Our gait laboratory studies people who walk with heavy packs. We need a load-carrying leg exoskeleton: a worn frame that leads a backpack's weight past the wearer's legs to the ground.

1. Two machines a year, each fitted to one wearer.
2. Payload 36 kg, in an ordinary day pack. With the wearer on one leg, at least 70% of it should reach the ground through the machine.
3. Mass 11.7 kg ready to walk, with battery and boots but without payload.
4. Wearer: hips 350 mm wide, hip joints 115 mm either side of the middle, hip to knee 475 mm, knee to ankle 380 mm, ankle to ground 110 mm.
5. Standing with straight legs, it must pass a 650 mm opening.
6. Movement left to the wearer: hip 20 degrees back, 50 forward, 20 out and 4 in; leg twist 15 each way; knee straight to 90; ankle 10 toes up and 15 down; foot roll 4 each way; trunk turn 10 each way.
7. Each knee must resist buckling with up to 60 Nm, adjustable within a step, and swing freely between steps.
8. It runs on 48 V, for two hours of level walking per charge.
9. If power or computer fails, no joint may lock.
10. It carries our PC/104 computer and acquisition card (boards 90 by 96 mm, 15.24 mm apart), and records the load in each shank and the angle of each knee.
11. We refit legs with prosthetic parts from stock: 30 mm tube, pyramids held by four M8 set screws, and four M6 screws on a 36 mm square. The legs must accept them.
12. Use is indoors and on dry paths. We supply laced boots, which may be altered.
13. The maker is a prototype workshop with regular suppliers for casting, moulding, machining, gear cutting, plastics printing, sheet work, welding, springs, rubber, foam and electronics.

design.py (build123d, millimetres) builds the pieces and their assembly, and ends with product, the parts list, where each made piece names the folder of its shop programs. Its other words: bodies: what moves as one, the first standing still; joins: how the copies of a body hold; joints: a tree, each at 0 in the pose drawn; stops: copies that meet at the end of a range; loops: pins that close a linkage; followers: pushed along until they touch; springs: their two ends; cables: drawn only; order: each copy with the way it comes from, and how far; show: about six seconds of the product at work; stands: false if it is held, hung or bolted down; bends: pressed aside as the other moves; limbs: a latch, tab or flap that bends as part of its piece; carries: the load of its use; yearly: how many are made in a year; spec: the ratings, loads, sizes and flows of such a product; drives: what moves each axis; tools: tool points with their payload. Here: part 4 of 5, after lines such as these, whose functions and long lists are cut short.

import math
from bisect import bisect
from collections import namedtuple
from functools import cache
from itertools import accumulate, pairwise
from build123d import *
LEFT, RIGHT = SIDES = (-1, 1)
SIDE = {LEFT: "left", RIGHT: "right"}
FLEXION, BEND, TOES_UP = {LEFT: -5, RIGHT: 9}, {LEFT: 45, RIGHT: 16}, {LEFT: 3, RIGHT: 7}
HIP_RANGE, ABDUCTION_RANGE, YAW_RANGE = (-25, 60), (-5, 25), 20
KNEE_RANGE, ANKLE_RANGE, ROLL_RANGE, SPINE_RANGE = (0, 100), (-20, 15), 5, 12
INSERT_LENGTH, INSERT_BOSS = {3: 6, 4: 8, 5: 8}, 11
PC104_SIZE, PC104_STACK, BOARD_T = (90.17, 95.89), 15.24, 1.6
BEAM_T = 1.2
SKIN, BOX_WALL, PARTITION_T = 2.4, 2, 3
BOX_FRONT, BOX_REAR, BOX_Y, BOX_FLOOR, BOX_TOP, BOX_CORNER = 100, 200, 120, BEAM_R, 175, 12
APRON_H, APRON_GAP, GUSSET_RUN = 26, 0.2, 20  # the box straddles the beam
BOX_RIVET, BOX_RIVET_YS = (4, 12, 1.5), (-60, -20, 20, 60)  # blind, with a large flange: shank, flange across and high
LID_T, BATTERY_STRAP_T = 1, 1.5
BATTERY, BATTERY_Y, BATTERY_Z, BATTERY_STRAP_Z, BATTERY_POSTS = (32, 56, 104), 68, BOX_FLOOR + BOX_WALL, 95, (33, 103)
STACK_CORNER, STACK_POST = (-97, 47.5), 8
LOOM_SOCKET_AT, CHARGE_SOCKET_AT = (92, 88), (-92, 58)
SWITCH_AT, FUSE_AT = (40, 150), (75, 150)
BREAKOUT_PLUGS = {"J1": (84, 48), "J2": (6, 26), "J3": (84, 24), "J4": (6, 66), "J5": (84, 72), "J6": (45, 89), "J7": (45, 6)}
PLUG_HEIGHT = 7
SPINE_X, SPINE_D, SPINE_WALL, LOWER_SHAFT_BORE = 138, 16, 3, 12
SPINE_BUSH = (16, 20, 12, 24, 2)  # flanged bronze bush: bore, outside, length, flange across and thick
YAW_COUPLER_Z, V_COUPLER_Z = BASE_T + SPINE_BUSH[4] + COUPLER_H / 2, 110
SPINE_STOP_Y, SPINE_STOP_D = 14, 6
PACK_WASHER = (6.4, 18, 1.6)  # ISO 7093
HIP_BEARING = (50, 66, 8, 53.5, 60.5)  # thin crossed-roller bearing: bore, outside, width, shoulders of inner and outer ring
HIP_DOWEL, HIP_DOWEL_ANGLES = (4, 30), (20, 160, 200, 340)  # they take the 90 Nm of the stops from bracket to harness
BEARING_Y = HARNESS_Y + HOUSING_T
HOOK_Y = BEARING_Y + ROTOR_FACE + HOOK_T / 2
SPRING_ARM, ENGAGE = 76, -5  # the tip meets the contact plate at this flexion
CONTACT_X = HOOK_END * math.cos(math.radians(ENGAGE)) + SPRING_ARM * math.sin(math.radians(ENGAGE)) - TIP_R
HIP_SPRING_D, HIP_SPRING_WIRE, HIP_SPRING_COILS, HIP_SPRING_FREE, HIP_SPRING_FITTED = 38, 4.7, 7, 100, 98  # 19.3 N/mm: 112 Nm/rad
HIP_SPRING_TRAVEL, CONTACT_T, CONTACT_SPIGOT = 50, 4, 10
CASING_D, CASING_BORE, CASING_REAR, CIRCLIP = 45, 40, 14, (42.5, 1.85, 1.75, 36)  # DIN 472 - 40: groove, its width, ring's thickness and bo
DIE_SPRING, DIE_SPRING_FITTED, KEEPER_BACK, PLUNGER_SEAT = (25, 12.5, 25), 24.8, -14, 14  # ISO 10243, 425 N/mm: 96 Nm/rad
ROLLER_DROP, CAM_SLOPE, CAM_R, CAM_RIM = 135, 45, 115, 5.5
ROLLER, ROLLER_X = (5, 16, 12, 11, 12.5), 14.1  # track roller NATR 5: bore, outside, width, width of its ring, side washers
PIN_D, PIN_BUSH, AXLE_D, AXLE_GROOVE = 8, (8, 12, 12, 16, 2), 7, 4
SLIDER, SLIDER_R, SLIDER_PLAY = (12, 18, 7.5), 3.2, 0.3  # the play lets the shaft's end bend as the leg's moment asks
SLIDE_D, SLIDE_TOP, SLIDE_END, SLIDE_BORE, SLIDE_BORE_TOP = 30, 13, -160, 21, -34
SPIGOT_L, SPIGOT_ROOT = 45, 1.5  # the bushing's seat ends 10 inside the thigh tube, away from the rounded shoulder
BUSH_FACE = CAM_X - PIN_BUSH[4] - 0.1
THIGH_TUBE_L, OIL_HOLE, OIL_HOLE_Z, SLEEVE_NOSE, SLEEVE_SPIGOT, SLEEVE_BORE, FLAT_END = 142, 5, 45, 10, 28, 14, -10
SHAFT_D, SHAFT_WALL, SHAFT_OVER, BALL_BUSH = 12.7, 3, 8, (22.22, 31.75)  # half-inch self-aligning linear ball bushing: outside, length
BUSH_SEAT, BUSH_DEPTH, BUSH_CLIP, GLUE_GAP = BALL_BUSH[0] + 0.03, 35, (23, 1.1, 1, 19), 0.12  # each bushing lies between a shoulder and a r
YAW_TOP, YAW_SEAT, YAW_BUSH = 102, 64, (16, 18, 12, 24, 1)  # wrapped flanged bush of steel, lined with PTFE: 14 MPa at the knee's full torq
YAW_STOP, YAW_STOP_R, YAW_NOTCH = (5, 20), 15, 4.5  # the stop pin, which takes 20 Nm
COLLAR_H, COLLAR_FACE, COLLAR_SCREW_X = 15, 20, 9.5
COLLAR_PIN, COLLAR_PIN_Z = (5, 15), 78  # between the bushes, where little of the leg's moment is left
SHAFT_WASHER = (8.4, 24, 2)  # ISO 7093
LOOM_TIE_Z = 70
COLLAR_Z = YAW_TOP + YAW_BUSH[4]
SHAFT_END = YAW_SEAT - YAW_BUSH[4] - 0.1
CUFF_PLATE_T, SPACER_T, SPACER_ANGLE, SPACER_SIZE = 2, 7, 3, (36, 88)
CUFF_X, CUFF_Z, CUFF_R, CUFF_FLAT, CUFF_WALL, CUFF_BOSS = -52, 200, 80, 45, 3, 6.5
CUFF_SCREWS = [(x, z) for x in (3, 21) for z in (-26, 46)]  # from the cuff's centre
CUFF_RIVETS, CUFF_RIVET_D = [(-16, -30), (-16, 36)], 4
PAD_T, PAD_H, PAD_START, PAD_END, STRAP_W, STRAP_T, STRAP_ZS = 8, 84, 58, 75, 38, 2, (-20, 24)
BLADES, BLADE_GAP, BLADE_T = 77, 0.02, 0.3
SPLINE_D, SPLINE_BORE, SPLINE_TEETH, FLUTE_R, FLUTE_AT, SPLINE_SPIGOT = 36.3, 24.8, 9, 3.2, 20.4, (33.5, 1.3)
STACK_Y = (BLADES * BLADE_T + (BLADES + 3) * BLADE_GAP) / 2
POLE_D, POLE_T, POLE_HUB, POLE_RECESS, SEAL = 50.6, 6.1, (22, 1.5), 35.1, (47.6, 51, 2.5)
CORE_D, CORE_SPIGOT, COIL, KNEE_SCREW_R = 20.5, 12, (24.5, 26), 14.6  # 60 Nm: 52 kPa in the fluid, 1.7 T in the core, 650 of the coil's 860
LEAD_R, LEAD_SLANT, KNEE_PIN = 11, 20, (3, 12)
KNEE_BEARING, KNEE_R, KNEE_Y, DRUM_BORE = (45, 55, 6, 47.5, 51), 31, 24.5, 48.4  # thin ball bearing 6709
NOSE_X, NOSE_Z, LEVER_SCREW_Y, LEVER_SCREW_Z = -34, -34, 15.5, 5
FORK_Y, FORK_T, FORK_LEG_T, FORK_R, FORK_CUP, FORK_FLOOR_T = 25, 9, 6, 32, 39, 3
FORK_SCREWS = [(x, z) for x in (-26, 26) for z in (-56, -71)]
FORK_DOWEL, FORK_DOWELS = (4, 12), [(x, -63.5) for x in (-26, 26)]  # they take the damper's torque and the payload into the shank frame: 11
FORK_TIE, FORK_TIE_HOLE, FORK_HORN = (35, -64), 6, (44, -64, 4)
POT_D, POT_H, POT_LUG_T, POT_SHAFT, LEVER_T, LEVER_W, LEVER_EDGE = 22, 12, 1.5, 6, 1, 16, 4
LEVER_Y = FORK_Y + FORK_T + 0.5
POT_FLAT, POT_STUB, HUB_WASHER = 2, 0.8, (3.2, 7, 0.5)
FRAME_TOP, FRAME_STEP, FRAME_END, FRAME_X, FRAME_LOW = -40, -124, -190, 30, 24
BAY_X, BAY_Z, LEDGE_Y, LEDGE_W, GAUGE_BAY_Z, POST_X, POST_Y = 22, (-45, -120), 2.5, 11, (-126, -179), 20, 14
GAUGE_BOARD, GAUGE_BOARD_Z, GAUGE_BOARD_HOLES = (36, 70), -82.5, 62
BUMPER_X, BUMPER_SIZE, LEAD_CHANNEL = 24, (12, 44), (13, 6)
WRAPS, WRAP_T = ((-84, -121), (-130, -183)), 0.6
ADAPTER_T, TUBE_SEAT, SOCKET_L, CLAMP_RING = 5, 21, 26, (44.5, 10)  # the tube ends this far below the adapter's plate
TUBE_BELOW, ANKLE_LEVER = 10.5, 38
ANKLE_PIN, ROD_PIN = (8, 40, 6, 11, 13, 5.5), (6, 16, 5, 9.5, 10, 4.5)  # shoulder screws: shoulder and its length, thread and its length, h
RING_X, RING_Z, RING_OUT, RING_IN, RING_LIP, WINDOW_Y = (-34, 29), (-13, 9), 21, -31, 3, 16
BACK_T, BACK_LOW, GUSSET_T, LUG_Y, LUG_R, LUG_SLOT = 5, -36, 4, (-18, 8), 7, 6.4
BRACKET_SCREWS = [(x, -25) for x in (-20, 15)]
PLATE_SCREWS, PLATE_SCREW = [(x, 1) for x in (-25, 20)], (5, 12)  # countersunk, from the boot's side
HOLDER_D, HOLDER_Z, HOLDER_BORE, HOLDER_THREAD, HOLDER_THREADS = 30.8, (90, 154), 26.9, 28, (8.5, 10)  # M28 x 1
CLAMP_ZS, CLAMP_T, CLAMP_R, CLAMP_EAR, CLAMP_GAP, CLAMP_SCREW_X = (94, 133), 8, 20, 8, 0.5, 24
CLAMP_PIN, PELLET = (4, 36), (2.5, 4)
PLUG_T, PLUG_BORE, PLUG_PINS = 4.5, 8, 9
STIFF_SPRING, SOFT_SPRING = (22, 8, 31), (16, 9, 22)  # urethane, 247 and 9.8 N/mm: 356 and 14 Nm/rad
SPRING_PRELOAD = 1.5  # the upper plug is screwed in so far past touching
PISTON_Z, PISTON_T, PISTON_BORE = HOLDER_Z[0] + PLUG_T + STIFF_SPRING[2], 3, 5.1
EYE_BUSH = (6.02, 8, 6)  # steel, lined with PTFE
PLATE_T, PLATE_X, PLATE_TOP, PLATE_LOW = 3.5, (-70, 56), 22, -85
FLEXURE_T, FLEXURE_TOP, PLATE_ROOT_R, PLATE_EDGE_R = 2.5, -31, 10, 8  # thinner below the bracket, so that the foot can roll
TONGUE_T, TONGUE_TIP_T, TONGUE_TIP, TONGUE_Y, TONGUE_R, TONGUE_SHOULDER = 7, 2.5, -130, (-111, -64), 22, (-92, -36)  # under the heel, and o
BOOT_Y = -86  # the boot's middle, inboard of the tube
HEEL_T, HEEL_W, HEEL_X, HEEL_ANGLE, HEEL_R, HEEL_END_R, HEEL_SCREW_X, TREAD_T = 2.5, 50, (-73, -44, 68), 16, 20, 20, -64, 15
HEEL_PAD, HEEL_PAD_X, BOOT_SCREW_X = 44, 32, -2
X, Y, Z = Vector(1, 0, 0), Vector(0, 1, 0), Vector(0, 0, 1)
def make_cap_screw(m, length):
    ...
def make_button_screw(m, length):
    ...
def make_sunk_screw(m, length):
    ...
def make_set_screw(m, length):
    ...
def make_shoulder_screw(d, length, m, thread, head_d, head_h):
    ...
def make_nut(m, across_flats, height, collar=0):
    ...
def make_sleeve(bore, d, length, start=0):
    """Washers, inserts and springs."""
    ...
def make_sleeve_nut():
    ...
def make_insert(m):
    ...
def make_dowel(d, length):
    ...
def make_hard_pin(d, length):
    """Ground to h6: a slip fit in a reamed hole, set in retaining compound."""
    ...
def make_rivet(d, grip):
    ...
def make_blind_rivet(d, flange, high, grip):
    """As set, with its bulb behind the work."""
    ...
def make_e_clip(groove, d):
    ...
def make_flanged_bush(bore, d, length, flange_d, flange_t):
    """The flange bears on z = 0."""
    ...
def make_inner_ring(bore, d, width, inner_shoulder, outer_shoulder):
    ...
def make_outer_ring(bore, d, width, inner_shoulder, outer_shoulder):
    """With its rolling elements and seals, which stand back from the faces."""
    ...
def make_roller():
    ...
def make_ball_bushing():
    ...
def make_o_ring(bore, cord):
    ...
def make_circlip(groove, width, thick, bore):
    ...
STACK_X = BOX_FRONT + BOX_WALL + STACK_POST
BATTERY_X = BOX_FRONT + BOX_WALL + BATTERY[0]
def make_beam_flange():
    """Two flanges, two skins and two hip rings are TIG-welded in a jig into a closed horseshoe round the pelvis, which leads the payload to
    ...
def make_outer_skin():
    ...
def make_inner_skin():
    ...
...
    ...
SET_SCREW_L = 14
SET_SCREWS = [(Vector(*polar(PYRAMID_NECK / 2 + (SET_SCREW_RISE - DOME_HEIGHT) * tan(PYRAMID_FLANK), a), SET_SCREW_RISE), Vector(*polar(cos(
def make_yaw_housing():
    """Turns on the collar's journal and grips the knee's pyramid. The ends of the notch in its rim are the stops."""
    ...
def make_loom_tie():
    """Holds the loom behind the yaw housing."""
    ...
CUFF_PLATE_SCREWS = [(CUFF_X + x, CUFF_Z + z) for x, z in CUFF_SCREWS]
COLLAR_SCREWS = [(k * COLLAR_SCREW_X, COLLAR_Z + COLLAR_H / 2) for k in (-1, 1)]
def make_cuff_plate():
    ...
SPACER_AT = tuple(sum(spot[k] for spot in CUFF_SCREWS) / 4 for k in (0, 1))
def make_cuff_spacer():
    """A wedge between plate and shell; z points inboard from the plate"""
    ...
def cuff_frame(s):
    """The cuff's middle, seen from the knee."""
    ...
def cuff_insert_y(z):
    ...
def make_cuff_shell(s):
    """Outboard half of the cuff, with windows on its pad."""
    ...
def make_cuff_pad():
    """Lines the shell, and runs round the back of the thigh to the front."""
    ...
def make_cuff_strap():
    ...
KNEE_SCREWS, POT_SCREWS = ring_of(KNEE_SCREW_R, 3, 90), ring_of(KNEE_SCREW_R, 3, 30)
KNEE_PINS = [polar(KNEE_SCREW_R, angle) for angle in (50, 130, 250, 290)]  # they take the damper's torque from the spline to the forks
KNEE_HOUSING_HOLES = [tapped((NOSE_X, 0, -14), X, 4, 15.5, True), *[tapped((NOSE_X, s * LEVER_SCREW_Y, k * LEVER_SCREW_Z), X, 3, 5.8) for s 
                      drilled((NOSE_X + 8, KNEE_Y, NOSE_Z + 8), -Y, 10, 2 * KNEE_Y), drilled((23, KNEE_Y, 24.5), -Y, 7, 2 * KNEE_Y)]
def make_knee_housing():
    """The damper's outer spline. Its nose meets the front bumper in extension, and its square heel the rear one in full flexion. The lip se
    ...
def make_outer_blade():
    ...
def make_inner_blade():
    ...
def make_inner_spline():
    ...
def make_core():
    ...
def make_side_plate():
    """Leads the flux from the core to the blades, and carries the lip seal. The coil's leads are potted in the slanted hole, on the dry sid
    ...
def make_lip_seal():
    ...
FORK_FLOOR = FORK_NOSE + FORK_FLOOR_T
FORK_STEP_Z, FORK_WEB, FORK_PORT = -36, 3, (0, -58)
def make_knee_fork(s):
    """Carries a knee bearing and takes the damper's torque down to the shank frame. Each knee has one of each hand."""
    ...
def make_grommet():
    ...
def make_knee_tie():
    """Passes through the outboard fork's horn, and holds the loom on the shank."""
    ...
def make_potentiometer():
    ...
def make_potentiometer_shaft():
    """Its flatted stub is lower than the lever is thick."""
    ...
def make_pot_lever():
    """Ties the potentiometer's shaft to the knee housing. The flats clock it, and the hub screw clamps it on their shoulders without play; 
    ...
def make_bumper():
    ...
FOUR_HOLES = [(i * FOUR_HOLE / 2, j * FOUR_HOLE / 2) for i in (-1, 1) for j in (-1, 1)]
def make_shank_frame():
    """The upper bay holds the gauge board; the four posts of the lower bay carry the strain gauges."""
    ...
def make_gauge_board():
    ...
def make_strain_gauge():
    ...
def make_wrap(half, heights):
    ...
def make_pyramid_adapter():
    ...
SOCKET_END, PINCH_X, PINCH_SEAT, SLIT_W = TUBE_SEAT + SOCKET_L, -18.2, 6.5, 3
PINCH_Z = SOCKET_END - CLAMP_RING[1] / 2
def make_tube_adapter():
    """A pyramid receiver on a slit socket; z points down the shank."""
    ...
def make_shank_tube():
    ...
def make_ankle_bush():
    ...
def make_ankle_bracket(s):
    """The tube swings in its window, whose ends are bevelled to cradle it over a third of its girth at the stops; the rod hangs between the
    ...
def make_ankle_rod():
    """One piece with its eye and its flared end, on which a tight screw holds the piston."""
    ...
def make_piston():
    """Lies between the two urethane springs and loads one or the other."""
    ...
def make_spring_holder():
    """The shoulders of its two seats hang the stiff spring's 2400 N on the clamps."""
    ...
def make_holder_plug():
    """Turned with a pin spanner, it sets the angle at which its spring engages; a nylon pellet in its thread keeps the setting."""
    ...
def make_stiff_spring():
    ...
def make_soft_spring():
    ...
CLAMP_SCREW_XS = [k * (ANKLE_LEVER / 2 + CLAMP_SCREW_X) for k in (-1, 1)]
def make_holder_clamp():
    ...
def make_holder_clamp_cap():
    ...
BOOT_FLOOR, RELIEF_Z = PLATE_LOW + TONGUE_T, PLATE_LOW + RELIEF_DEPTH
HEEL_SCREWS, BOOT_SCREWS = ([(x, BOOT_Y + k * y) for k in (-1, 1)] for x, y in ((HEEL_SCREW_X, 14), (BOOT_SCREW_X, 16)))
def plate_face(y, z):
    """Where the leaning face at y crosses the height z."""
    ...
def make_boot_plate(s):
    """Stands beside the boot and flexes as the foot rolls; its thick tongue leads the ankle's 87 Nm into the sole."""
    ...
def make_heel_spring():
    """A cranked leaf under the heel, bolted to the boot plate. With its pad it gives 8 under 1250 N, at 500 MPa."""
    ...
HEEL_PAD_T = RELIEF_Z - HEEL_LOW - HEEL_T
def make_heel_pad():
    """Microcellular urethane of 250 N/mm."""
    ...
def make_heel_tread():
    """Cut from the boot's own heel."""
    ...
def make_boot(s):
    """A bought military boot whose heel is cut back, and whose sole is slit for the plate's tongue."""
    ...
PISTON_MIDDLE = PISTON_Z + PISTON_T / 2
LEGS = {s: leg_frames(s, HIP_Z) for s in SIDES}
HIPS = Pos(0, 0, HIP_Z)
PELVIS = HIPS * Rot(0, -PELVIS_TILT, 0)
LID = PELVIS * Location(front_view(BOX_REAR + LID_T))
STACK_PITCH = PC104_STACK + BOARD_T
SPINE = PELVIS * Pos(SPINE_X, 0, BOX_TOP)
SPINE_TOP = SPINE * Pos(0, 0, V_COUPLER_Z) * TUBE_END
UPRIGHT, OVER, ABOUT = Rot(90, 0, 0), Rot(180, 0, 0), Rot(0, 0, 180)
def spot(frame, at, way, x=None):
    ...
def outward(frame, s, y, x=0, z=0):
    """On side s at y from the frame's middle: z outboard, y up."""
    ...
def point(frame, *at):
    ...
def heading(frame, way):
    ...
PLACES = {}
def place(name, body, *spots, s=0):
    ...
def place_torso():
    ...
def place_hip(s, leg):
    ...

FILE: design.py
def place_thigh(s, leg):
    put = lambda *what: place(*what, s=s)
    tube_end, half_turn = SLIDE_END - THIGH_TUBE_L, Rot(0, 0, 90 - 90 * s)
    collar, yaw, cuff = leg.knee * Pos(0, 0, COLLAR_Z) * half_turn, leg.knee * Pos(0, 0, KNEE_R) * half_turn, leg.knee * cuff_frame(s)
    put("Slide housing", "strut", leg.strut)
    put("Pin bush", "strut", *[spot(leg.strut, (k * BUSH_FACE, 0, 0), k * X) for k in (-1, 1)])
    put("Thigh tube", "strut", leg.strut * Pos(0, 0, tube_end) * half_turn)
    put("Bearing sleeve", "strut", leg.strut * Pos(0, 0, tube_end))
    for mouth in (leg.strut * Pos(0, 0, SLIDE_END - SPIGOT_L), leg.strut * Pos(0, 0, tube_end + SLEEVE_SPIGOT) * OVER):
        put("Ball bushing", "strut", mouth * Pos(0, 0, BUSH_DEPTH - BALL_BUSH[1]))
        put("Bushing clip", "strut", mouth * Pos(0, 0, BUSH_GROOVE - BUSH_CLIP[1]))
    put("Slide shaft", "slide", leg.knee * Pos(0, 0, SHAFT_END))
    put("Roller axle", "slide", spot(leg.strut, (0, 0, -ROLLER_DROP), X))
    put("Slider", "slide", *[spot(leg.strut, (k * (ROLLER_X - SLIDER[2] - 0.1), 0, -ROLLER_DROP), k * X, Y) for k in (-1, 1)])
    put("Cam roller", "rollers", *[spot(leg.strut, (k * ROLLER_X, 0, -ROLLER_DROP), k * X) for k in (-1, 1)])
    put("Roller clip", "slide", *[spot(leg.strut, (k * AXLE_CLIP, 0, -ROLLER_DROP), k * X, Z) for k in (-1, 1)])
    put("Cuff collar", "slide", collar)
    put("Collar pin", "slide", spot(leg.knee, (-COLLAR_PIN[1] / 2, 0, COLLAR_PIN_Z), X))
    put("Yaw stop", "slide", collar * Pos(0, -YAW_STOP_R, COLLAR_H - YAW_STOP[1]))
    put("Shaft washer", "slide", leg.knee * Pos(0, 0, SHAFT_END) * OVER)
    put("Shaft screw", "slide", leg.knee * Pos(0, 0, SHAFT_END - SHAFT_WASHER[2]) * OVER)
    put("Cuff plate", "slide", leg.knee * Pos(0, -s * (COLLAR_FACE + CUFF_PLATE_T / 2), 0) * UPRIGHT)
    put("Collar screw", "slide", *[outward(leg.knee, -s, COLLAR_FACE + CUFF_PLATE_T, x, z) for x, z in COLLAR_SCREWS])
    put("Cuff spacer", "slide", outward(leg.knee, -s, COLLAR_FACE + CUFF_PLATE_T, CUFF_X + SPACER_AT[0], CUFF_Z + SPACER_AT[1]))
    put(f"Cuff shell {SIDE[s]}", "slide", cuff)
    put("Cuff insert", "slide", *[outward(leg.knee, s, cuff_insert_y(z), CUFF_X + x, CUFF_Z + z) for x, z in CUFF_SCREWS])
    put("Cuff screw", "slide", *[outward(leg.knee, s, -COLLAR_FACE, x, z) for x, z in CUFF_PLATE_SCREWS])
    put("Cuff rivet", "slide", *[outward(cuff, s, CUFF_R, x, z) for x, z in CUFF_RIVETS])
    put("Cuff pad", "slide", cuff * Rot(90 - 90 * s, 0, 0))
    put("Cuff strap", "slide", *[cuff * Pos(0, 0, z) * Rot(90 - 90 * s, 0, 0) for z in STRAP_ZS])
    put("Yaw housing", "thigh", yaw)
    put("Yaw bush", "thigh", leg.knee * Pos(0, 0, YAW_TOP), leg.knee * Pos(0, 0, YAW_SEAT) * OVER)
    put("Pyramid screw", "thigh", *[spot(yaw, tip + way * SET_SCREW_L, way) for tip, way in SET_SCREWS])
    put("Loom tie", "thigh", leg.knee * Pos(0, 0, LOOM_TIE_Z))

def place_knee(s, leg):
    put = lambda *what: place(*what, s=s)
    put("Knee housing", "thigh", leg.knee)
    put("Fill washer", "thigh", spot(leg.knee, KNEE_HOUSING_HOLES[0].at, -X))
    put("Fill plug", "thigh", spot(leg.knee, KNEE_HOUSING_HOLES[0].at - X, -X))
    for k in range(BLADES):
        y = (k - (BLADES - 1) / 2) * (BLADE_T + BLADE_GAP)
        put(*(("Inner blade", "shank", outward(leg.shank, 1, y)) if k % 2 else ("Outer blade", "thigh", outward(leg.knee, 1, y))))
    put("Inner spline", "shank", outward(leg.shank, 1, 0))
    put("Core", "shank", outward(leg.shank, 1, 0))
    put("Coil", "shank", outward(leg.shank, 1, -COIL[1] / 2))
    for k in SIDES:
        put("Side plate", "shank", outward(leg.shank, k, STACK_Y))
        put("Lip seal", "shank", outward(leg.shank, k, STACK_Y + (POLE_T - SEAL[2]) / 2))
        put("O-ring", "shank", outward(leg.shank, k, STACK_Y + SPLINE_SPIGOT[1] / 2))
        put("Knee bearing outer ring", "thigh", outward(leg.knee, k, KNEE_Y - KNEE_BEARING[2]))
        put("Knee bearing inner ring", "shank", outward(leg.shank, k, KNEE_Y - KNEE_BEARING[2]))
        put(f"Knee fork {SIDE[k]}", "shank", leg.shank * Pos(0, k * FORK_Y, 0))
        put("Grommet", "shank", outward(leg.shank, k, FORK_Y, *FORK_PORT))
        put("Damper pin", "shank", *[outward(leg.shank, k, FORK_Y + FORK_FLOOR - KNEE_PIN[1], x, z) for x, z in KNEE_PINS])
        put("Damper screw", "shank", *[outward(leg.shank, k, FORK_Y + FORK_FLOOR, x, z) for x, z in KNEE_SCREWS])
        put("Fork dowel", "shank", *[outward(leg.shank, k, FORK_Y + FORK_LEG_T - FORK_DOWEL[1], x, z) for x, z in FORK_DOWELS])
        put("Fork screw", "shank", *[outward(leg.shank, k, FORK_Y + FORK_LEG_T, x, z) for x, z in FORK_SCREWS])
    put("Potentiometer", "shank", outward(leg.shank, s, FORK_Y + FORK_FLOOR))
    put("Potentiometer screw", "shank", *[outward(leg.shank, s, FORK_Y + FORK_FLOOR + POT_LUG_T, x, z) for x, z in POT_SCREWS])
    put("Potentiometer shaft", "thigh", spot(leg.knee, (0, s * (FORK_Y + FORK_FLOOR), 0), s * Y, X))
    put("Pot lever", "thigh", spot(leg.knee, (0, s * LEVER_Y, 0), s * Y, X))
    put("Hub washer", "thigh", outward(leg.knee, s, LEVER_Y + LEVER_T))
    put("Hub screw", "thigh", outward(leg.knee, s, LEVER_Y + LEVER_T + HUB_WASHER[2]))
    put("Lever screw", "thigh", *[spot(leg.knee, (NOSE_X - LEVER_T, s * LEVER_SCREW_Y, k * LEVER_SCREW_Z), -X) for k in (-1, 1)])
    put("Knee tie", "shank", leg.shank * Pos(0, s * FORK_Y, FORK_TIE[1]) * Rot(90 - 90 * s, 0, 0))


def place_shank(s, leg):
    put = lambda *what: place(*what, s=s)
    board, adapter, half_turn = outward(leg.shank, s, LEDGE_Y, 0, GAUGE_BOARD_Z) * ABOUT, leg.shank * Pos(0, 0, FRAME_END - ADAPTER_T) * OVER, lambda k: Rot(90 - 90 * k, 0, 0)
    put("Shank frame", "shank", leg.shank)
    put("Bumper", "shank", *[leg.shank * Pos(k * BUMPER_X, 0, FRAME_TOP) for k in (-1, 1)])
    put("Gauge board", "shank", board)
    put("Board screw", "shank", *[board * Pos(0, k * GAUGE_BOARD_HOLES / 2, BOARD_T) for k in (-1, 1)])
    put("Strain gauge", "shank", *[spot(leg.shank, (i * POST_X, j * (POST_Y + FORK_Y) / 2, sum(GAUGE_BAY_Z) / 2), -i * X, Y) for i in (-1, 1) for j in (-1, 1)])
    put("Upper wrap", "shank", leg.shank)
    put("Lower wrap", "shank", leg.shank)
    put("Pyramid adapter", "shank", adapter)
    put("Adapter screw", "shank", *[adapter * Pos(*at) for at in FOUR_HOLES])
    put("Tube adapter", "shank", adapter)
    put("Pyramid screw", "shank", *[spot(adapter, tip + way * SET_SCREW_L, way) for tip, way in SET_SCREWS])
    put("Pinch screw", "shank", spot(adapter, (PINCH_X, PINCH_SEAT, PINCH_Z), Y))
    put("Shank tube", "shank", leg.ankle)
    put("Ankle bush", "shank", outward(leg.ankle, s, 0))
    put("Spring holder", "shank", leg.ankle * Pos(ANKLE_LEVER, 0, HOLDER_Z[0]))
    for z in (HOLDER_Z[0], PISTON_Z + PISTON_T + SOFT_SPRING[2] - SPRING_PRELOAD):
        put("Holder plug", "shank", leg.ankle * Pos(ANKLE_LEVER, 0, z))
        put("Locking pellet", "shank", spot(leg.ankle, (ANKLE_LEVER, HOLDER_THREAD / 2 - PELLET[1], z + PLUG_T / 2), Y))
    put("Stiff spring", "shank", leg.ankle * Pos(ANKLE_LEVER, 0, HOLDER_Z[0] + PLUG_T))
    put("Soft spring", "shank", leg.ankle * Pos(ANKLE_LEVER, 0, PISTON_Z + PISTON_T - SPRING_PRELOAD))
    for z in CLAMP_ZS:
        put("Clamp pin", "shank", outward(leg.ankle, s, -CLAMP_PIN[1] / 2, 0, z))
        put("Holder clamp", "shank", leg.ankle * Pos(ANKLE_LEVER / 2, 0, z) * half_turn(-s))
        put("Holder clamp cap", "shank", leg.ankle * Pos(ANKLE_LEVER / 2, 0, z) * half_turn(s))
        put("Clamp screw", "shank", *[outward(leg.ankle, s, CLAMP_EAR, ANKLE_LEVER / 2 + x, z) for x in CLAMP_SCREW_XS])
    put("Ankle rod", "rod", leg.rod)
    put("Eye bush", "rod", outward(leg.rod, s, -EYE_BUSH[2] / 2))
    put("Piston", "rod", leg.rod * Pos(0, 0, PISTON_Z))
    put("Piston screw", "rod", leg.rod * Pos(0, 0, PISTON_Z + PISTON_T))
    put(f"Ankle bracket {SIDE[s]}", "foot", leg.foot)
    put("Ankle pin", "foot", outward(leg.foot, s, RING_OUT))
    put("Rod pin", "foot", outward(leg.foot, s, LUG_Y[1], ANKLE_LEVER))
    put("Bracket screw", "foot", *[outward(leg.foot, s, RING_IN + BACK_T, x, z) for x, z in BRACKET_SCREWS])
    put("Sleeve nut", "foot", *[outward(leg.foot, -s, PLATE_T - RING_IN, x, z) for x, z in BRACKET_SCREWS])
    put("Plate screw", "foot", *[outward(leg.foot, -s, PLATE_T - RING_IN, x, z) for x, z in PLATE_SCREWS])
    put(f"Boot plate {SIDE[s]}", "foot", leg.boot)
    put("Sleeve nut", "foot", *[leg.boot * Pos(x, s * y, BOOT_FLOOR) for x, y in HEEL_SCREWS])
    put("Boot screw", "foot", *[leg.boot * Pos(x, s * y, RELIEF_Z) * OVER for x, y in BOOT_SCREWS])
    put("Heel washer", "foot", *[leg.boot * Pos(x, s * y, PLATE_LOW - HEEL_T) * OVER for x, y in HEEL_SCREWS])
    put("Heel screw", "foot", *[leg.boot * Pos(x, s * y, PLATE_LOW - HEEL_T - 1) * OVER for x, y in HEEL_SCREWS])
    put("Heel pad", "foot", leg.boot * Pos(HEEL_PAD_X, s * BOOT_Y, RELIEF_Z - HEEL_PAD_T))
    for name in ("Heel spring", "Heel tread", f"Boot {SIDE[s]}"):
        put(name, "foot", leg.boot * Pos(0, s * BOOT_Y, 0))


place_torso()
for side in SIDES:
    for place_part in (place_hip, place_thigh, place_knee, place_shank):
        place_part(side, LEGS[side])


def copies(name, piece):
    return [at * piece for _, _, at in PLACES[name]]


def of(name, s=None):
    """The copies of a piece, or those on one side."""
    return [f"{name}-{k + 1}" for k, (side, _, _) in enumerate(PLACES[name]) if s in (None, side)]


def one(name, s=None, k=0):
    return of(name, s)[k]


def where(copy):
    name, _, k = copy.rpartition("-")
    return PLACES[name][int(k) - 1][2]


if __name__ == "__main__":
    assembly = Compound(children=[
        *copies("Outer skin", make_outer_skin()),  # Outer skin
        *copies("Inner skin", make_inner_skin()),  # Inner skin
        *copies("Beam flange", make_beam_flange()),  # Beam flange
        *copies("Hip ring left", make_hip_ring(LEFT)),  # Hip ring left
        *copies("Hip ring right", make_hip_ring(RIGHT)),  # Hip ring right
        *copies("Harness box", make_harness_box()),  # Harness box
        *copies("Box rivet", make_blind_rivet(*BOX_RIVET, BOX_WALL + APRON_GAP + BEAM_T)),  # Box rivet
        *copies("Insert M3", make_insert(3)),  # Insert M3
        *copies("Insert M4", make_insert(4)),  # Insert M4
        *copies("Insert M5", make_insert(5)),  # Insert M5
        *copies("Waist belt", make_waist_belt()),  # Waist belt
        *copies("Belt plate", make_belt_plate()),  # Belt plate
        *copies("Lumbar pad", make_lumbar_pad()),  # Lumbar pad
        *copies("Belt screw", make_button_screw(4, 10)),  # Belt screw
        *copies("Battery", make_battery()),  # Battery
        *copies("Battery strap", make_battery_strap()),  # Battery strap
        *copies("Strap screw", make_button_screw(3, 6)),  # Strap screw
        *copies("Computer", make_stack_card([(30, 62, 35, 67, 9), (8, 16, 25, 80, 9), (70, 84, 30, 80, 4)])),  # Computer
        *copies("Acquisition card", make_stack_card([(25, 45, 30, 50, 3), (50, 66, 55, 75, 3), (80, 88, 20, 84, 9)])),  # Acquisition card
        *copies("Breakout board", make_breakout_board()),  # Breakout board
        *copies("Standoff", make_standoff()),  # Standoff
        *copies("Stack screw", make_cap_screw(3, 6)),  # Stack screw
        *copies("Box lid", make_box_lid()),  # Box lid
        *copies("Lid screw", make_button_screw(3, 6)),  # Lid screw
        *copies("Main switch", make_switch()),  # Main switch
        *copies("Switch nut", make_nut(6, 8, 1.6)),  # Switch nut
        *copies("Fuse holder", make_fuse_holder()),  # Fuse holder
        *copies("Fuse holder nut", make_nut(12, 18, 6)),  # Fuse holder nut
        *copies("Loom socket", make_socket()),  # Loom socket
        *copies("Charge socket", make_socket()),  # Charge socket
        *copies("Socket screw", make_button_screw(3, 8)),  # Socket screw
        *copies("Socket nut", make_nut(3, 5.5, 2.4, 1.6)),  # Socket nut
        *copies("Amplifier", make_amplifier()),  # Amplifier
        *copies("Amplifier socket", make_socket()),  # Amplifier socket
        *copies("Side screw", make_button_screw(3, 6)),  # Side screw
        *copies("Tie mount", make_tie_mount()),  # Tie mount
        *copies("Box tie", make_box_tie()),  # Box tie
        *copies("Spine base", make_spine_base()),  # Spine base
        *copies("Base screw", make_cap_screw(5, 12)),  # Base screw
        *copies("Spine stop", make_hard_pin(SPINE_STOP_D, 16)),  # Spine stop
        *copies("Spine bush", make_flanged_bush(SPINE_D + 0.04, *SPINE_BUSH[1:])),  # Spine bush
        *copies("Lower shaft", make_lower_shaft()),  # Lower shaft
        *copies("Coupler", make_coupler()),  # Coupler
        *copies("Coupler cap", make_coupler_cap()),  # Coupler cap
        *copies("Coupler screw", make_cap_screw(5, 25)),  # Coupler screw
        *copies("Flexible shaft", make_dowel(SPINE_D, V_COUPLER_Z - YAW_COUPLER_Z)),  # Flexible shaft
        *copies("Spine tube", make_spine_tube()),  # Spine tube
        *copies("Top shaft", make_top_shaft()),  # Top shaft
        *copies("Top screw", make_cap_screw(4, 30)),  # Top screw
        *copies("Top nut", make_nut(4, 7, 3.2, 1.8)),  # Top nut
        *copies("Pack frame", make_pack_frame()),  # Pack frame
        *copies("Pack washer", make_sleeve(*PACK_WASHER)),  # Pack washer
        *copies("Backpack", make_backpack()),  # Backpack
        *copies("Pack screw", make_button_screw(6, 25)),  # Pack screw
        *copies("Hip housing", make_hip_housing()),  # Hip housing
        *copies("Hip dowel", make_hard_pin(*HIP_DOWEL)),  # Hip dowel
        *copies("Hip bearing outer ring", make_outer_ring(*HIP_BEARING)),  # Hip bearing outer ring
        *copies("Hip bearing inner ring", make_inner_ring(*HIP_BEARING)),  # Hip bearing inner ring
        *copies("Hip bracket", make_hip_bracket()),  # Hip bracket
        *copies("Hip screw", make_button_screw(4, 30)),  # Hip screw
        *copies("Spring casing", make_spring_casing()),  # Spring casing
        *copies("Casing screw", make_button_screw(5, 20)),  # Casing screw
        *copies("Hip spring", make_hip_spring()),  # Hip spring
        *copies("Contact plate", make_contact_plate()),  # Contact plate
        *copies("Circlip", make_circlip(*CIRCLIP)),  # Circlip
        *copies("Hip rotor", make_hip_rotor()),  # Hip rotor
        *copies("Keeper", make_keeper()),  # Keeper
        *copies("Keeper screw", make_cap_screw(4, 16)),  # Keeper screw
        *copies("Abduction spring", make_sleeve(DIE_SPRING[1], DIE_SPRING[0], DIE_SPRING_FITTED)),  # Abduction spring
        *copies("Abduction plunger", make_abduction_plunger()),  # Abduction plunger
        *copies("Plunger nut", make_nut(8, 13, 6.8, 2)),  # Plunger nut
        *copies("Cam", make_cam()),  # Cam
        *copies("Cam screw", make_cap_screw(6, 50)),  # Cam screw
        *copies("Hip plunger", make_hip_plunger()),  # Hip plunger
        *copies("Plunger tip", make_plunger_tip()),  # Plunger tip
        *copies("Tip nut", make_nut(6, 10, 3)),  # Tip nut
        *copies("Abduction pin", make_abduction_pin()),  # Abduction pin
        *copies("Pin clip", make_e_clip(6, 12)),  # Pin clip
        *copies("Slide housing", make_slide_housing()),  # Slide housing
        *copies("Pin bush", make_flanged_bush(PIN_D + 0.01, *PIN_BUSH[1:])),  # Pin bush
        *copies("Thigh tube", make_thigh_tube()),  # Thigh tube
        *copies("Bearing sleeve", make_bearing_sleeve()),  # Bearing sleeve
        *copies("Ball bushing", make_ball_bushing()),  # Ball bushing
        *copies("Bushing clip", make_circlip(*BUSH_CLIP)),  # Bushing clip
        *copies("Slide shaft", make_slide_shaft()),  # Slide shaft
        *copies("Roller axle", make_roller_axle()),  # Roller axle
        *copies("Slider", make_slider()),  # Slider
        *copies("Cam roller", make_roller()),  # Cam roller
        *copies("Roller clip", make_e_clip(AXLE_GROOVE, 9)),  # Roller clip
        *copies("Cuff collar", make_cuff_collar()),  # Cuff collar
        *copies("Collar pin", make_hard_pin(*COLLAR_PIN)),  # Collar pin
        *copies("Yaw stop", make_hard_pin(*YAW_STOP)),  # Yaw stop
        *copies("Shaft washer", make_sleeve(*SHAFT_WASHER)),  # Shaft washer
        *copies("Shaft screw", make_button_screw(8, 10)),  # Shaft screw
        *copies("Cuff plate", make_cuff_plate()),  # Cuff plate
        *copies("Collar screw", make_button_screw(5, 10)),  # Collar screw
        *copies("Cuff spacer", make_cuff_spacer()),  # Cuff spacer
        *copies("Cuff shell left", make_cuff_shell(LEFT)),  # Cuff shell left
        *copies("Cuff shell right", make_cuff_shell(RIGHT)),  # Cuff shell right
        *copies("Cuff insert", make_insert(4)),  # Cuff insert
        *copies("Cuff screw", make_button_screw(4, 16)),  # Cuff screw
        *copies("Cuff rivet", make_rivet(CUFF_RIVET_D, CUFF_WALL)),  # Cuff rivet
        *copies("Cuff pad", make_cuff_pad()),  # Cuff pad
        *copies("Cuff strap", make_cuff_strap()),  # Cuff strap
        *copies("Yaw housing", make_yaw_housing()),  # Yaw housing
        *copies("Yaw bush", make_yaw_bush()),  # Yaw bush
        *copies("Pyramid screw", make_set_screw(8, SET_SCREW_L)),  # Pyramid screw
        *copies("Loom tie", make_loom_tie()),  # Loom tie
        *copies("Knee housing", make_knee_housing()),  # Knee housing
        *copies("Fill washer", make_sleeve(4.2, 8, 1)),  # Fill washer
        *copies("Fill plug", make_button_screw(4, 8)),  # Fill plug
        *copies("Outer blade", make_outer_blade()),  # Outer blade
        *copies("Inner blade", make_inner_blade()),  # Inner blade
        *copies("Inner spline", make_inner_spline()),  # Inner spline
        *copies("Core", make_core()),  # Core
        *copies("Coil", make_sleeve(CORE_D + 0.1, *COIL)),  # Coil
        *copies("Side plate", make_side_plate()),  # Side plate
        *copies("Lip seal", make_lip_seal()),  # Lip seal
        *copies("O-ring", make_o_ring(SPLINE_SPIGOT[0], 1)),  # O-ring
        *copies("Knee bearing outer ring", make_outer_ring(*KNEE_BEARING)),  # Knee bearing outer ring
        *copies("Knee bearing inner ring", make_inner_ring(*KNEE_BEARING)),  # Knee bearing inner ring
        *copies("Knee fork left", make_knee_fork(LEFT)),  # Knee fork left
        *copies("Knee fork right", make_knee_fork(RIGHT)),  # Knee fork right
        *copies("Grommet", make_grommet()),  # Grommet
        *copies("Damper pin", make_hard_pin(*KNEE_PIN)),  # Damper pin
        *copies("Damper screw", make_cap_screw(3, 14)),  # Damper screw
        *copies("Fork dowel", make_hard_pin(*FORK_DOWEL)),  # Fork dowel
        *copies("Fork screw", make_button_screw(4, 12)),  # Fork screw
        *copies("Potentiometer", make_potentiometer()),  # Potentiometer
        *copies("Potentiometer shaft", make_potentiometer_shaft()),  # Potentiometer shaft
        *copies("Potentiometer screw", make_cap_screw(2.5, 4)),  # Potentiometer screw
        *copies("Pot lever", make_pot_lever()),  # Pot lever
        *copies("Hub washer", make_sleeve(*HUB_WASHER)),  # Hub washer
        *copies("Hub screw", make_button_screw(3, 6)),  # Hub screw
        *copies("Lever screw", make_button_screw(3, 6)),  # Lever screw
        *copies("Knee tie", make_knee_tie()),  # Knee tie
        *copies("Shank frame", make_shank_frame()),  # Shank frame
        *copies("Bumper", make_bumper()),  # Bumper
        *copies("Gauge board", make_gauge_board()),  # Gauge board
        *copies("Board screw", make_cap_screw(3, 8)),  # Board screw
        *copies("Strain gauge", make_strain_gauge()),  # Strain gauge
        *copies("Upper wrap", make_wrap(FRAME_X, WRAPS[0])),  # Upper wrap
        *copies("Lower wrap", make_wrap(FRAME_LOW, WRAPS[1])),  # Lower wrap
        *copies("Pyramid adapter", make_pyramid_adapter()),  # Pyramid adapter
        *copies("Adapter screw", make_button_screw(6, 12)),  # Adapter screw
        *copies("Tube adapter", make_tube_adapter()),  # Tube adapter
        *copies("Pinch screw", make_cap_screw(4, 16)),  # Pinch screw
        *copies("Shank tube", make_shank_tube()),  # Shank tube
        *copies("Ankle bush", make_ankle_bush()),  # Ankle bush
        *copies("Spring holder", make_spring_holder()),  # Spring holder
        *copies("Holder plug", make_holder_plug()),  # Holder plug
        *copies("Locking pellet", make_dowel(*PELLET)),  # Locking pellet
        *copies("Stiff spring", make_stiff_spring()),  # Stiff spring
        *copies("Soft spring", make_soft_spring()),  # Soft spring
        *copies("Clamp pin", make_hard_pin(*CLAMP_PIN)),  # Clamp pin
        *copies("Holder clamp", make_holder_clamp()),  # Holder clamp
        *copies("Holder clamp cap", make_holder_clamp_cap()),  # Holder clamp cap
        *copies("Clamp screw", make_cap_screw(4, 16)),  # Clamp screw
        *copies("Ankle rod", make_ankle_rod()),  # Ankle rod
        *copies("Eye bush", make_sleeve(*EYE_BUSH)),  # Eye bush
        *copies("Piston", make_piston()),  # Piston
        *copies("Piston screw", make_cap_screw(5, 10)),  # Piston screw
        *copies("Ankle bracket left", make_ankle_bracket(LEFT)),  # Ankle bracket left
        *copies("Ankle bracket right", make_ankle_bracket(RIGHT)),  # Ankle bracket right
        *copies("Ankle pin", make_shoulder_screw(*ANKLE_PIN)),  # Ankle pin
        *copies("Rod pin", make_shoulder_screw(*ROD_PIN)),  # Rod pin
        *copies("Bracket screw", make_button_screw(5, 8)),  # Bracket screw
        *copies("Sleeve nut", make_sleeve_nut()),  # Sleeve nut
        *copies("Plate screw", make_sunk_screw(*PLATE_SCREW)),  # Plate screw
        *copies("Boot plate left", make_boot_plate(LEFT)),  # Boot plate left
        *copies("Boot plate right", make_boot_plate(RIGHT)),  # Boot plate right
        *copies("Heel screw", make_button_screw(5, 10)),  # Heel screw
        *copies("Heel washer", make_sleeve(5.3, 10, 1)),  # Heel washer
        *copies("Heel spring", make_heel_spring()),  # Heel spring
        *copies("Heel pad", make_heel_pad()),  # Heel pad
        *copies("Heel tread", make_heel_tread()),  # Heel tread
        *copies("Boot left", make_boot(LEFT)),  # Boot left
        *copies("Boot right", make_boot(RIGHT)),  # Boot right
        *copies("Boot screw", make_button_screw(5, 12)),  # Boot screw
    ])


# ================================================================ how it moves
def leg_joints(s):
    """The wearer's leg moves and holds each hinge, through cuff and boot, and "load" stands for it"""
    leg, side = LEGS[s], SIDE[s]

    def joint(name, kind, on, moves, frame, at, axis, travel=None, **more):
        bodies = [body if body == "pelvis" else f"{side} {body}" for body in (on, moves)]
        return {"name": f"{side} {name}", "type": kind, "on": bodies[0], "moves": bodies[1], "at": point(frame, *at), "axis": heading(frame, axis), **({"range": list(travel)} if travel else {}), **more}

    return [joint("hip flexion", "hinge", "pelvis", "hip", leg.hip, (0, s * BEARING_Y, 0), Y, [a - FLEXION[s] for a in HIP_RANGE], holds_by="load"),
            joint("hip spring", "slide", "pelvis", "contact plate", HIPS, (CONTACT_X, s * HOOK_Y, SPRING_ARM), -X, (0, HIP_SPRING_TRAVEL)),
            joint("hip abduction", "hinge", "hip", "strut", leg.strut, (0, 0, 0), s * X, ABDUCTION_RANGE, holds_by="load"),
            joint("abduction spring", "slide", "hip", "plunger", leg.hip, (0, s * BEARING_Y, 0), -s * Y, (0, 2)),
            joint("thigh slide", "slide", "strut", "slide", leg.strut, (0, 0, SLIDE_END), Z, [ROLLER_DROP - roller_drop(a) for a in ABDUCTION_RANGE]),
            joint("cam track", "hinge", "hip", "rollers", leg.strut, (0, s * TRACK_CENTRE[0], TRACK_CENTRE[1]), s * X, TRACK_RANGE),  # the rollers run round the centre of its arc
            joint("leg yaw", "hinge", "slide", "thigh", leg.knee, (0, 0, YAW_TOP), Z, (-YAW_RANGE, YAW_RANGE), holds_by="load"),
            joint("knee", "hinge", "thigh", "shank", leg.knee, (0, 0, 0), -Y, [a - BEND[s] for a in KNEE_RANGE], holds_by="load"),
            joint("ankle", "hinge", "shank", "foot", leg.ankle, (0, 0, 0), Y, [a - TOES_UP[s] for a in ANKLE_RANGE], holds_by="load"),
            joint("ankle rod", "hinge", "foot", "rod", leg.rod, (0, 0, 0), Y)]


def leg_stops(s):
    side, pairs = SIDE[s], {"hip flexion": [("Hip rotor", "Hip bracket")] * 2, "hip abduction": [("Cam roller", "Cam")] * 2, "cam track": [("Cam roller", "Cam")] * 2,
                            "thigh slide": [("Slider", "Slide housing")] * 2,
                            "leg yaw": [("Yaw stop", "Yaw housing")] * 2, "knee": [("Knee housing", "Bumper"), ("Knee housing", "Bumper", 1)],
                            "ankle": [("Shank tube", f"Ankle bracket {SIDE[s]}")] * 2, "hip spring": [("Contact plate", "Circlip")], "abduction spring": [("Plunger nut", "Keeper")]}
    ranges = {joint["name"]: joint.get("range") for joint in leg_joints(s)}
    return [{"joint": f"{side} {name}", "at": at, "between": [one(a, s), one(b, s, *k)]} for name, ends in pairs.items() for at, (a, b, *k) in zip(ranges[f"{side} {name}"], ends)]


def leg_loops(s):
    leg, side = LEGS[s], SIDE[s]
    return [{"between": [f"{side} rollers", f"{side} slide"], "at": point(leg.strut, 0, 0, -ROLLER_DROP), "axis": heading(leg.strut, X)},
            {"type": "slot", "between": [f"{side} shank", f"{side} rod"], "at": point(leg.rod, 0, 0, PISTON_MIDDLE), "axis": heading(leg.ankle, Y), "along": heading(leg.ankle, Z)}]


def leg_springs(s):
    """The soft spring holds the piston on the stiff one with 15 N, so that a set leaves no dead travel."""
    side, (hip, die, soft) = SIDE[s], (where(one(name, s)) for name in ("Hip spring", "Abduction spring", "Soft spring"))
    return [{"copy": one("Hip spring", s), "from": ["pelvis", point(hip, 0, 0, 0)], "to": [f"{side} contact plate", point(hip, 0, 0, HIP_SPRING_FITTED)]},
            {"copy": one("Abduction spring", s), "from": [f"{side} hip", point(die, 0, 0, 0)], "to": [f"{side} plunger", point(die, 0, 0, DIE_SPRING_FITTED)]},
            {"copy": one("Soft spring", s), "from": [f"{side} rod", point(soft, 0, 0, 0)], "to": [f"{side} shank", point(soft, 0, 0, SOFT_SPRING[2])]}]


def heel_nuts(s):
    return of("Sleeve nut", s)[len(BRACKET_SCREWS):]


def foot_roll(s):
    """The boot plate flexes from the bracket down to the boot"""
    side, (y, z) = SIDE[s], plate_face(RING_IN - FLEXURE_T / 2, (FLEXURE_TOP + BOOT_FLOOR) / 2)
    near, far = sorted((s * RING_IN, s * (TONGUE_Y[0] - 1)))
    return {"name": f"{side} foot roll", "of": one(f"Boot plate {side}"), "box": [[TONGUE_TIP - 1, near, PLATE_LOW - 1], [PLATE_X[1] + 1, far, z]],
            "at": point(LEGS[s].boot, 0, s * y, z), "axis": heading(LEGS[s].boot, s * X), "range": [-ROLL_RANGE, ROLL_RANGE],
            "with": [one(f"Boot {side}"), *heel_nuts(s), *(copy for name in ("Boot screw", "Heel spring", "Heel pad", "Heel tread", "Heel washer", "Heel screw") for copy in of(name, s))]}


def leg_joins(s):
    """The cuff's inserts are heat-set, and its straps cling to hook tape that is stuck on the shell: "press" and "glue" stand for these"""
    side = SIDE[s]
    pairs = [("Box tie", "Tie mount", "tie"), ("Hip bearing outer ring", "Hip housing", "press"), ("Hip bearing inner ring", "Hip rotor", "press"),
             ("Circlip", "Spring casing", "snap"), ("Pin clip", "Abduction pin", "snap"), ("Pin bush", "Slide housing", "press"), ("Thigh tube", "Slide housing", "glue"), ("Bearing sleeve", "Thigh tube", "glue"),
             ("Roller axle", "Slide shaft", "press"), ("Roller clip", "Roller axle", "snap"), ("Slider", "Roller axle", "press"), ("Cuff collar", "Slide shaft", "glue"), ("Collar pin", "Slide shaft", "glue"),
             ("Yaw stop", "Cuff collar", "glue"), ("Hip dowel", "Hip housing", "glue"), ("Damper pin", "Inner spline", "glue"), ("Fork dowel", "Shank frame", "glue"),
             ("Cuff insert", f"Cuff shell {side}", "press"), ("Cuff rivet", f"Cuff shell {side}", "stake"), ("Cuff pad", f"Cuff shell {side}", "glue"), ("Cuff strap", f"Cuff shell {side}", "glue"), ("Yaw bush", "Yaw housing", "press"),
             ("Loom tie", "Yaw housing", "tie"), ("Knee tie", f"Knee fork {side}", "tie"), ("Knee bearing outer ring", "Knee housing", "glue"), ("Coil", "Core", "glue"), ("Bumper", "Shank frame", "glue"), ("Strain gauge", "Shank frame", "glue"),
             ("Upper wrap", "Shank frame", "glue"), ("Lower wrap", "Shank frame", "glue"), ("Tube adapter", "Shank tube", "clamp"), ("Ankle bush", "Shank tube", "press"),
             *[(half, tube, "clamp") for half in ("Holder clamp", "Holder clamp cap") for tube in ("Shank tube", "Spring holder")],
             ("Clamp pin", "Shank tube", "glue"), ("Eye bush", "Ankle rod", "press"), (f"Boot {side}", f"Boot plate {side}", "glue"), ("Heel tread", "Heel spring", "glue"), ("Heel pad", "Heel spring", "glue")]
    joins = [[copy, one(b, s), how] for a, b, how in pairs for copy in of(a, s)]
    joins += [[mount, seat, "glue"] for mount, seat in zip(of("Tie mount", s), ("Harness box-1", "Harness box-1", "Beam flange-2"))]
    joins += [[copy, one(seat, s), "snap"] for copy, seat in zip(of("Bushing clip", s), ("Slide housing", "Bearing sleeve"))]
    joins += [[pellet, plug, "press"] for pellet, plug in zip(of("Locking pellet", s), of("Holder plug", s))]
    joins += [[nut, one(f"Boot plate {side}"), "glue"] for nut in heel_nuts(s)]
    return joins + [[one(spring, s), one("Holder plug", s, k), "glue"] for k, spring in enumerate(("Stiff spring", "Soft spring"))]


SKINS, HIP_RINGS = ["Outer skin-1", "Inner skin-1"], [f"Hip ring {SIDE[s]}-1" for s in SIDES]

# the beam's seams are TIG-welded in short runs, from side to side; the box's inserts are heat-set
TORSO_JOINS = [*[[flange, skin, "weld"] for flange in of("Beam flange") for skin in SKINS], *[[sheet, ring, "weld"] for sheet in SKINS + of("Beam flange") for ring in HIP_RINGS],
               ["Harness box-1", "Beam flange-2", "glue"], *[[rivet, SKINS[k < len(BOX_RIVET_YS)], "stake"] for k, rivet in enumerate(of("Box rivet"))],
               ["Lumbar pad-1", "Belt plate-1", "glue"], ["Backpack-1", "Pack frame-1", "sew"], *[[copy, "Harness box-1", "press"] for m in INSERT_LENGTH for copy in of(f"Insert M{m}")],
               *[[copy, "Spine base-1", how] for name, how in (("Spine stop", "glue"), ("Spine bush", "press")) for copy in of(name)],
               *[[one(half, k=k), shaft, "clamp"] for half in ("Coupler", "Coupler cap") for k in (0, 1) for shaft in ("Lower shaft-1", "Flexible shaft-1", "Spine tube-1")[k:k + 2]]]


# ================================================================ order of assembly
def first(*names):
    return [{"put": list(names)}]


def bring(names, frame, way, travel):
    return [{"put": [names] if isinstance(names, str) else names, "from": heading(frame, way), "travel": travel}]


def drive(names, travel, way=Z):
    """Each copy comes in along its own axis; those that are parallel go in together."""
    steps = {}
    for copy in [names] if isinstance(names, str) else names:
        steps.setdefault(tuple(round(v, 4) + 0.0 for v in heading(where(copy), way)), []).append(copy)
    return [{"put": some, "from": heading(where(some[0]), way), "travel": travel} for some in steps.values()]


def turn_in(names, travel):
    """Screws that come from the front between the two hips, and then go in along their axes."""
    return [{"put": names, "path": [[travel * v for v in heading(where(names[0]), Z)], [-200, 0, 0]]}]


def group(name, steps, frame, way, travel):
    return [{"group": name, "steps": steps}, *bring(f"@{name}", frame, way, travel)]


def torso_order():
    lid = first("Box lid-1") + drive("Main switch-1", 25, -Z) + drive("Switch nut-1", 22) + drive("Fuse holder-1", 35) + drive("Fuse holder nut-1", 30) + drive(of("Loom socket") + of("Charge socket"), 15) + drive(of("Socket screw"), 10)
    lid += drive(of("Socket nut"), 14)
    spine = first("Spine base-1") + drive(of("Spine bush"), 15) + drive(of("Spine stop"), 12) + drive("Lower shaft-1", 65, -Z)
    box = first("Harness box-1") + drive([copy for m in INSERT_LENGTH for copy in of(f"Insert M{m}")], 12)
    steps = first("Outer skin-1") + bring(HIP_RINGS, PELVIS, -X, 15) + bring("Inner skin-1", PELVIS, -X, 20) + bring("Beam flange-1", PELVIS, -Z, 10) + bring("Beam flange-2", PELVIS, Z, 10)
    steps += group("box", box, PELVIS, Z, APRON_H + 5) + drive(of("Box rivet"), 10)
    steps += bring("Battery-1", PELVIS, X, 110) + drive("Battery strap-1", 75) + drive(of("Strap screw"), 10)
    steps += drive("Computer-1", 100) + drive(of("Standoff")[:4], 10) + drive("Acquisition card-1", 85) + drive(of("Standoff")[4:], 10) + drive("Breakout board-1", 70) + drive(of("Stack screw"), 10)
    steps += group("lid", lid, LID, Z, 40) + drive(of("Lid screw"), 10)
    steps += drive(of("Amplifier") + of("Amplifier socket") + of("Tie mount"), 15) + drive(of("Side screw"), 10)
    steps += group("spine bearing", spine, SPINE, Z, 40) + drive(of("Base screw"), 15)
    for k, shaft in enumerate(("Flexible shaft-1", "Spine tube-1")):
        steps += bring(one("Coupler", k=k), SPINE, Z, 30) + bring(shaft, SPINE, Z, 30) + bring(one("Coupler cap", k=k), SPINE, -X, 25) + drive(of("Coupler screw")[4 * k:4 * k + 4], 35)
    return steps + drive("Top shaft-1", 35) + drive("Top screw-1", 35) + drive("Top nut-1", 12)


def hip_order(s):
    leg, side, out = LEGS[s], SIDE[s], s * Y
    n, all_ = lambda name, k=0: one(name, s, k), lambda name: of(name, s)
    casing = first(n("Spring casing")) + drive(n("Hip spring"), 125) + drive(n("Contact plate"), 35, -Z) + drive(n("Circlip"), 20)
    steps = group(f"{side} hip housing", first(n("Hip housing")) + drive(all_("Hip dowel"), 30), HIPS, out, 14)
    steps += bring([n("Hip bearing outer ring"), n("Hip bearing inner ring")], HIPS, out, 16) + bring(n("Hip bracket"), HIPS, out, 30) + drive(all_("Hip screw"), 35)
    steps += drive(n("Hip rotor"), 20) + drive(n("Keeper"), 35, -Z) + turn_in(all_("Keeper screw"), 40)
    steps += drive(n("Abduction spring"), 35) + drive(n("Abduction plunger"), 50) + drive(n("Plunger nut"), 25)
    bushing = lambda k: drive(n("Ball bushing", k), 38, -Z) + drive(n("Bushing clip", k), 6, -Z)
    strut = first(n("Slide housing")) + drive(all_("Pin bush"), 14) + bushing(0) + drive(n("Thigh tube"), 40, -Z)
    strut += group(f"{side} sleeve", first(n("Bearing sleeve")) + bushing(1), leg.strut, -Z, 32) + drive(n("Slide shaft"), 195, -Z) + drive(n("Roller axle"), 48) + drive(all_("Slider"), 25)
    strut += drive(all_("Cam roller"), 18) + bring(n("Cam"), leg.hip, -X, 15) + bring(n("Cam", 1), leg.hip, X, 15) + drive(n("Abduction pin"), 50, -Z) + drive(n("Pin clip"), 12, -X)
    strut += drive(all_("Roller clip"), 14, -X) + group(f"{side} collar", first(n("Cuff collar")) + drive(n("Yaw stop"), 22), leg.knee, -Z, 65) + drive(n("Collar pin"), 20)
    strut += group(f"{side} yaw joint", first(n("Yaw housing")) + drive(n("Yaw bush"), 15) + drive(n("Yaw bush", 1), 45), leg.knee, -Z, 45) + drive(n("Shaft washer"), 30) + drive(n("Shaft screw"), 45)
    # pad and straps are soft strips that are laid round the shell
    cuff = first(n(f"Cuff shell {side}")) + drive(all_("Cuff insert"), 12) + drive(all_("Cuff rivet"), 8) + [{"put": [copy], "in_place": "wound"} for copy in all_("Cuff pad") + all_("Cuff strap")]
    strut += bring(n("Cuff plate"), leg.knee, -out, 10) + drive(all_("Collar screw"), 14) + bring(n("Cuff spacer"), leg.knee, -out, 10) + group(f"{side} cuff", cuff, leg.knee, -out, 20) + drive(all_("Cuff screw"), 20)
    hook = first(n("Hip plunger")) + group(f"{side} tip", first(n("Plunger tip")) + drive(n("Tip nut"), 18, -Z), leg.hip, -X, 15)
    steps += group(f"{side} strut", strut, HIPS, out, 130) + group(f"{side} hook", hook, leg.hip, X, 25) + drive(all_("Cam screw"), 60)
    return steps + group(f"{side} casing", casing, HIPS, -X, 130) + turn_in(all_("Casing screw"), 30)


def lower_leg_order(s):
    leg, side, out = LEGS[s], SIDE[s], s * Y
    n, all_ = lambda name, k=0: one(name, s, k), lambda name: of(name, s)
    pole = lambda k: first(n("Side plate", k)) + [{"put": [n("Lip seal", k)], "in_place": "opened"}]
    blades = [copy for pair in zip(all_("Outer blade"), all_("Inner blade")) for copy in pair] + all_("Outer blade")[-1:]
    close = lambda j, k: [*bring([n("Knee bearing outer ring", j), n("Knee bearing inner ring", j)], leg.knee, k * Y, 10), *bring(n(f"Knee fork {SIDE[k]}"), leg.knee, k * Y, 12),
                          *drive(all_("Damper pin")[4 * j:4 * j + 4], 28), *drive(all_("Damper screw")[3 * j:3 * j + 3], 28)]
    core = pole(0) + bring(n("Core"), leg.knee, Y, 12) + bring(n("Coil"), leg.knee, Y, 36) + bring(n("O-ring"), leg.knee, Y, 36) + bring(n("Inner spline"), leg.knee, Y, 36)
    frame = first(n("Shank frame")) + drive(all_("Bumper"), 10) + drive(all_("Strain gauge"), 5) + drive(n("Gauge board"), 25) + drive(all_("Board screw"), 25)
    frame += drive(n("Pyramid adapter"), 10) + drive(all_("Adapter screw"), 16)
    # one side is screwed shut, so that both splines stand fast while the blades go in one by one; the shut damper is pumped empty and filled through its port
    knee = first(n("Knee housing")) + group(f"{side} core", core, leg.knee, -Y, 50) + close(0, LEFT) + [step for copy in blades for step in bring(copy, leg.knee, Y, 40)]
    knee += bring(n("O-ring", 1), leg.knee, Y, 16) + group(f"{side} side plate", pole(1), leg.knee, Y, 16) + close(1, RIGHT) + drive(n("Fill washer"), 5) + drive(n("Fill plug"), 12)
    knee += drive(all_("Grommet"), 12) + group(f"{side} frame", frame, leg.shank, -Z, 50) + drive(all_("Fork dowel"), 14) + drive(all_("Fork screw"), 16)
    knee += bring([n("Potentiometer"), n("Potentiometer shaft")], leg.knee, out, 16) + drive(all_("Potentiometer screw"), 18) + drive(n("Pot lever"), 25) + drive(all_("Lever screw"), 10)
    knee += drive(n("Hub washer"), 5) + drive(n("Hub screw"), 10)
    heel = first(n("Heel spring")) + drive(n("Heel tread"), 10, -Z) + drive(n("Heel pad"), 16)
    foot = first(n(f"Boot plate {side}")) + drive(all_("Sleeve nut"), 12) + bring(n(f"Ankle bracket {side}"), leg.foot, out, 15) + drive(all_("Bracket screw"), 55) + drive(all_("Plate screw"), 15)
    foot += [{"put": [n(f"Boot {side}")], "path": [heading(leg.boot, -62 * X), heading(leg.boot, -90 * out)]}] + drive(all_("Boot screw"), 16)
    foot += group(f"{side} heel", heel, leg.boot, -Z, 10) + drive(all_("Heel washer"), 5) + drive(all_("Heel screw"), 10)
    foot += group(f"{side} tube", first(n("Shank tube")) + drive(n("Ankle bush"), 35), leg.foot, Z, 30) + drive(n("Ankle pin"), 55) + drive(all_("Clamp pin"), 40)
    plug = lambda k: first(n("Holder plug", k)) + drive(n("Locking pellet", k), 6)
    holder = first(n("Spring holder")) + group(f"{side} stiff spring", plug(0) + drive(n("Stiff spring"), 10), leg.ankle, -Z, 40)
    holder += group(f"{side} rod", first(n("Ankle rod")) + drive(n("Eye bush"), 10), leg.rod, -Z, 40) + drive(n("Piston"), 35) + drive(n("Piston screw"), 40)
    holder += group(f"{side} soft spring", plug(1) + drive(n("Soft spring"), 10, -Z), leg.ankle, Z, 30)
    foot += group(f"{side} holder", holder, leg.ankle, Z, 25) + drive(n("Rod pin"), 30)
    foot += bring(all_("Holder clamp"), leg.ankle, -out, 19) + bring(all_("Holder clamp cap"), leg.ankle, out, 20) + drive(all_("Clamp screw"), 18) + drive(n("Tube adapter"), 30, -Z) + drive(n("Pinch screw"), 25)
    knee += group(f"{side} foot", foot, leg.shank, -Z, 20) + drive(all_("Pyramid screw")[4:], 18)
    # the leads are plugged and the bridges trimmed to zero in the open bay under the fork, and then it is taped
    dress = [{"put": [n(name)], "in_place": how} for name, how in (("Box tie", "tied"), ("Loom tie", "tied"), ("Knee tie", "tied"), ("Upper wrap", "wound"), ("Lower wrap", "wound"))]
    return group(f"{side} lower leg", knee, leg.knee, -Z, 20) + drive(all_("Pyramid screw")[:4], 18) + dress


# screws in metal take medium thread locker, and each damper holds its fluid; neither is drawn
ORDER = torso_order() + [step for s in SIDES for step in hip_order(s) + lower_leg_order(s)]
ORDER += bring("Waist belt-1", PELVIS, -X, 20) + bring("Belt plate-1", PELVIS, -X, 10) + drive(of("Belt screw"), 15) + bring("Lumbar pad-1", PELVIS, -X, 10)
# the pack is unzipped and drawn over its frame
ORDER += bring("Pack frame-1", SPINE_TOP, X, 40) + drive("Pack washer-1", 30) + drive("Pack screw-1", 50) + [{"put": ["Backpack-1"], "in_place": "opened"}]

# ================================================================ wiring
# 48 V, 3 A: battery, fuse, main switch, breakout board J1. The charge socket hangs on the battery's protection board.
# 48 V, 0.8 A each: breakout J2 and J3, the sockets in the box's sides, the amplifiers; the same plugs carry command and enable.
# Dampers, 2 A at 16 V each at the peak: amplifier, black cable of the loom, gauge board J2 and J3, coil.
# 5 V, 1.2 A: converter U1, breakout J7, computer; the acquisition card takes it from the bus.
# 12 V, 0.25 A: converter U2, breakout J4 and J5, the loom sockets, grey cable of the loom, gauge board J1; from it the board makes 9 V for the bridges and 5 V.
# Strain gauges (J5, J6) and potentiometer (J4): gauge board, grey cable, filters on the breakout board, ribbon J6, acquisition card.
# The main switch cuts every rail, and the amplifiers' enable drops when the computer stops pulsing it.
def via(body, frame, at, way):
    return [body, point(frame, *at), heading(frame, Vector(way).normalized())]


def cable(d, colour, *through):
    return {"d": d, "finish": f"{colour} rubber", "through": list(through)}


def on_box(at, way):
    return via("pelvis", PELVIS, at, way)


def breakout_plug(name, way=1):
    u, v = BREAKOUT_PLUGS[name]
    return on_box((STACK_X + 2 * STACK_PITCH + BOARD_T + PLUG_HEIGHT, STACK_CORNER[0] + u, STACK_CORNER[1] + v), way * X)


def box_cables():
    lid, top = BOX_REAR + LID_T, BATTERY_Z + BATTERY[2]
    middle, under = STACK_CORNER[0] + PC104_SIZE[0] / 2, (BOX_FLOOR + BOX_WALL + STACK_CORNER[1]) / 2
    terminal = lambda y: on_box((BATTERY_X - 6, BATTERY_Y + y, top), Z)
    switch, fuse = lambda y, way: on_box((lid - 18, SWITCH_AT[0] + y, SWITCH_AT[1]), way), lambda y, way: on_box((lid - 28, FUSE_AT[0] + y, FUSE_AT[1]), way)
    card = lambda k, u, v, way: on_box((STACK_X + k * STACK_PITCH + BOARD_T + 4, STACK_CORNER[0] + u, STACK_CORNER[1] + v), way)
    charge = lambda y, z: [terminal(y), on_box((146, BATTERY_Y + y, top + 12), X), on_box((162, 30, z), (0.1, -0.5, -1)), on_box((172, 0, z - 34), -Y),
                           on_box((176, -70, 60), (0, -1, -0.2)), on_box((lid - 10, CHARGE_SOCKET_AT[0] + y / 4, CHARGE_SOCKET_AT[1]), X)]
    return [cable(2, "red", terminal(12), on_box((146, BATTERY_Y + 12, top + 14), X), fuse(3, X)),
            cable(2, "red", fuse(-3, -X), on_box((164, 58, SWITCH_AT[1]), -Y), switch(3, X)),
            cable(2, "red", switch(-3, -X), on_box((174, 18, 124), (0, -0.6, -1)), on_box((174, 0, 100), -Y), breakout_plug("J1", -1)),
            cable(2, "black", terminal(-12), on_box((146, BATTERY_Y - 12, top + 10), X), on_box((168, 20, 120), (0, -0.8, -1)), on_box((169, 0, 97), -Y), breakout_plug("J1", -1)),
            cable(2, "red", *charge(-18, 104)), cable(2, "black", *charge(-24, 100)),
            cable(2.5, "red", breakout_plug("J7"), on_box((160, middle, under + 4), -Z), on_box((150, middle, under), -X), on_box((124, middle, under), -X), card(0, PC104_SIZE[0] / 2, 3, Z)),
            cable(1, "grey", breakout_plug("J6"), on_box((160, middle, 148), Z), on_box((143, middle, 155), -X), card(1, PC104_SIZE[0] / 2, PC104_SIZE[1] - 2, -Z))]
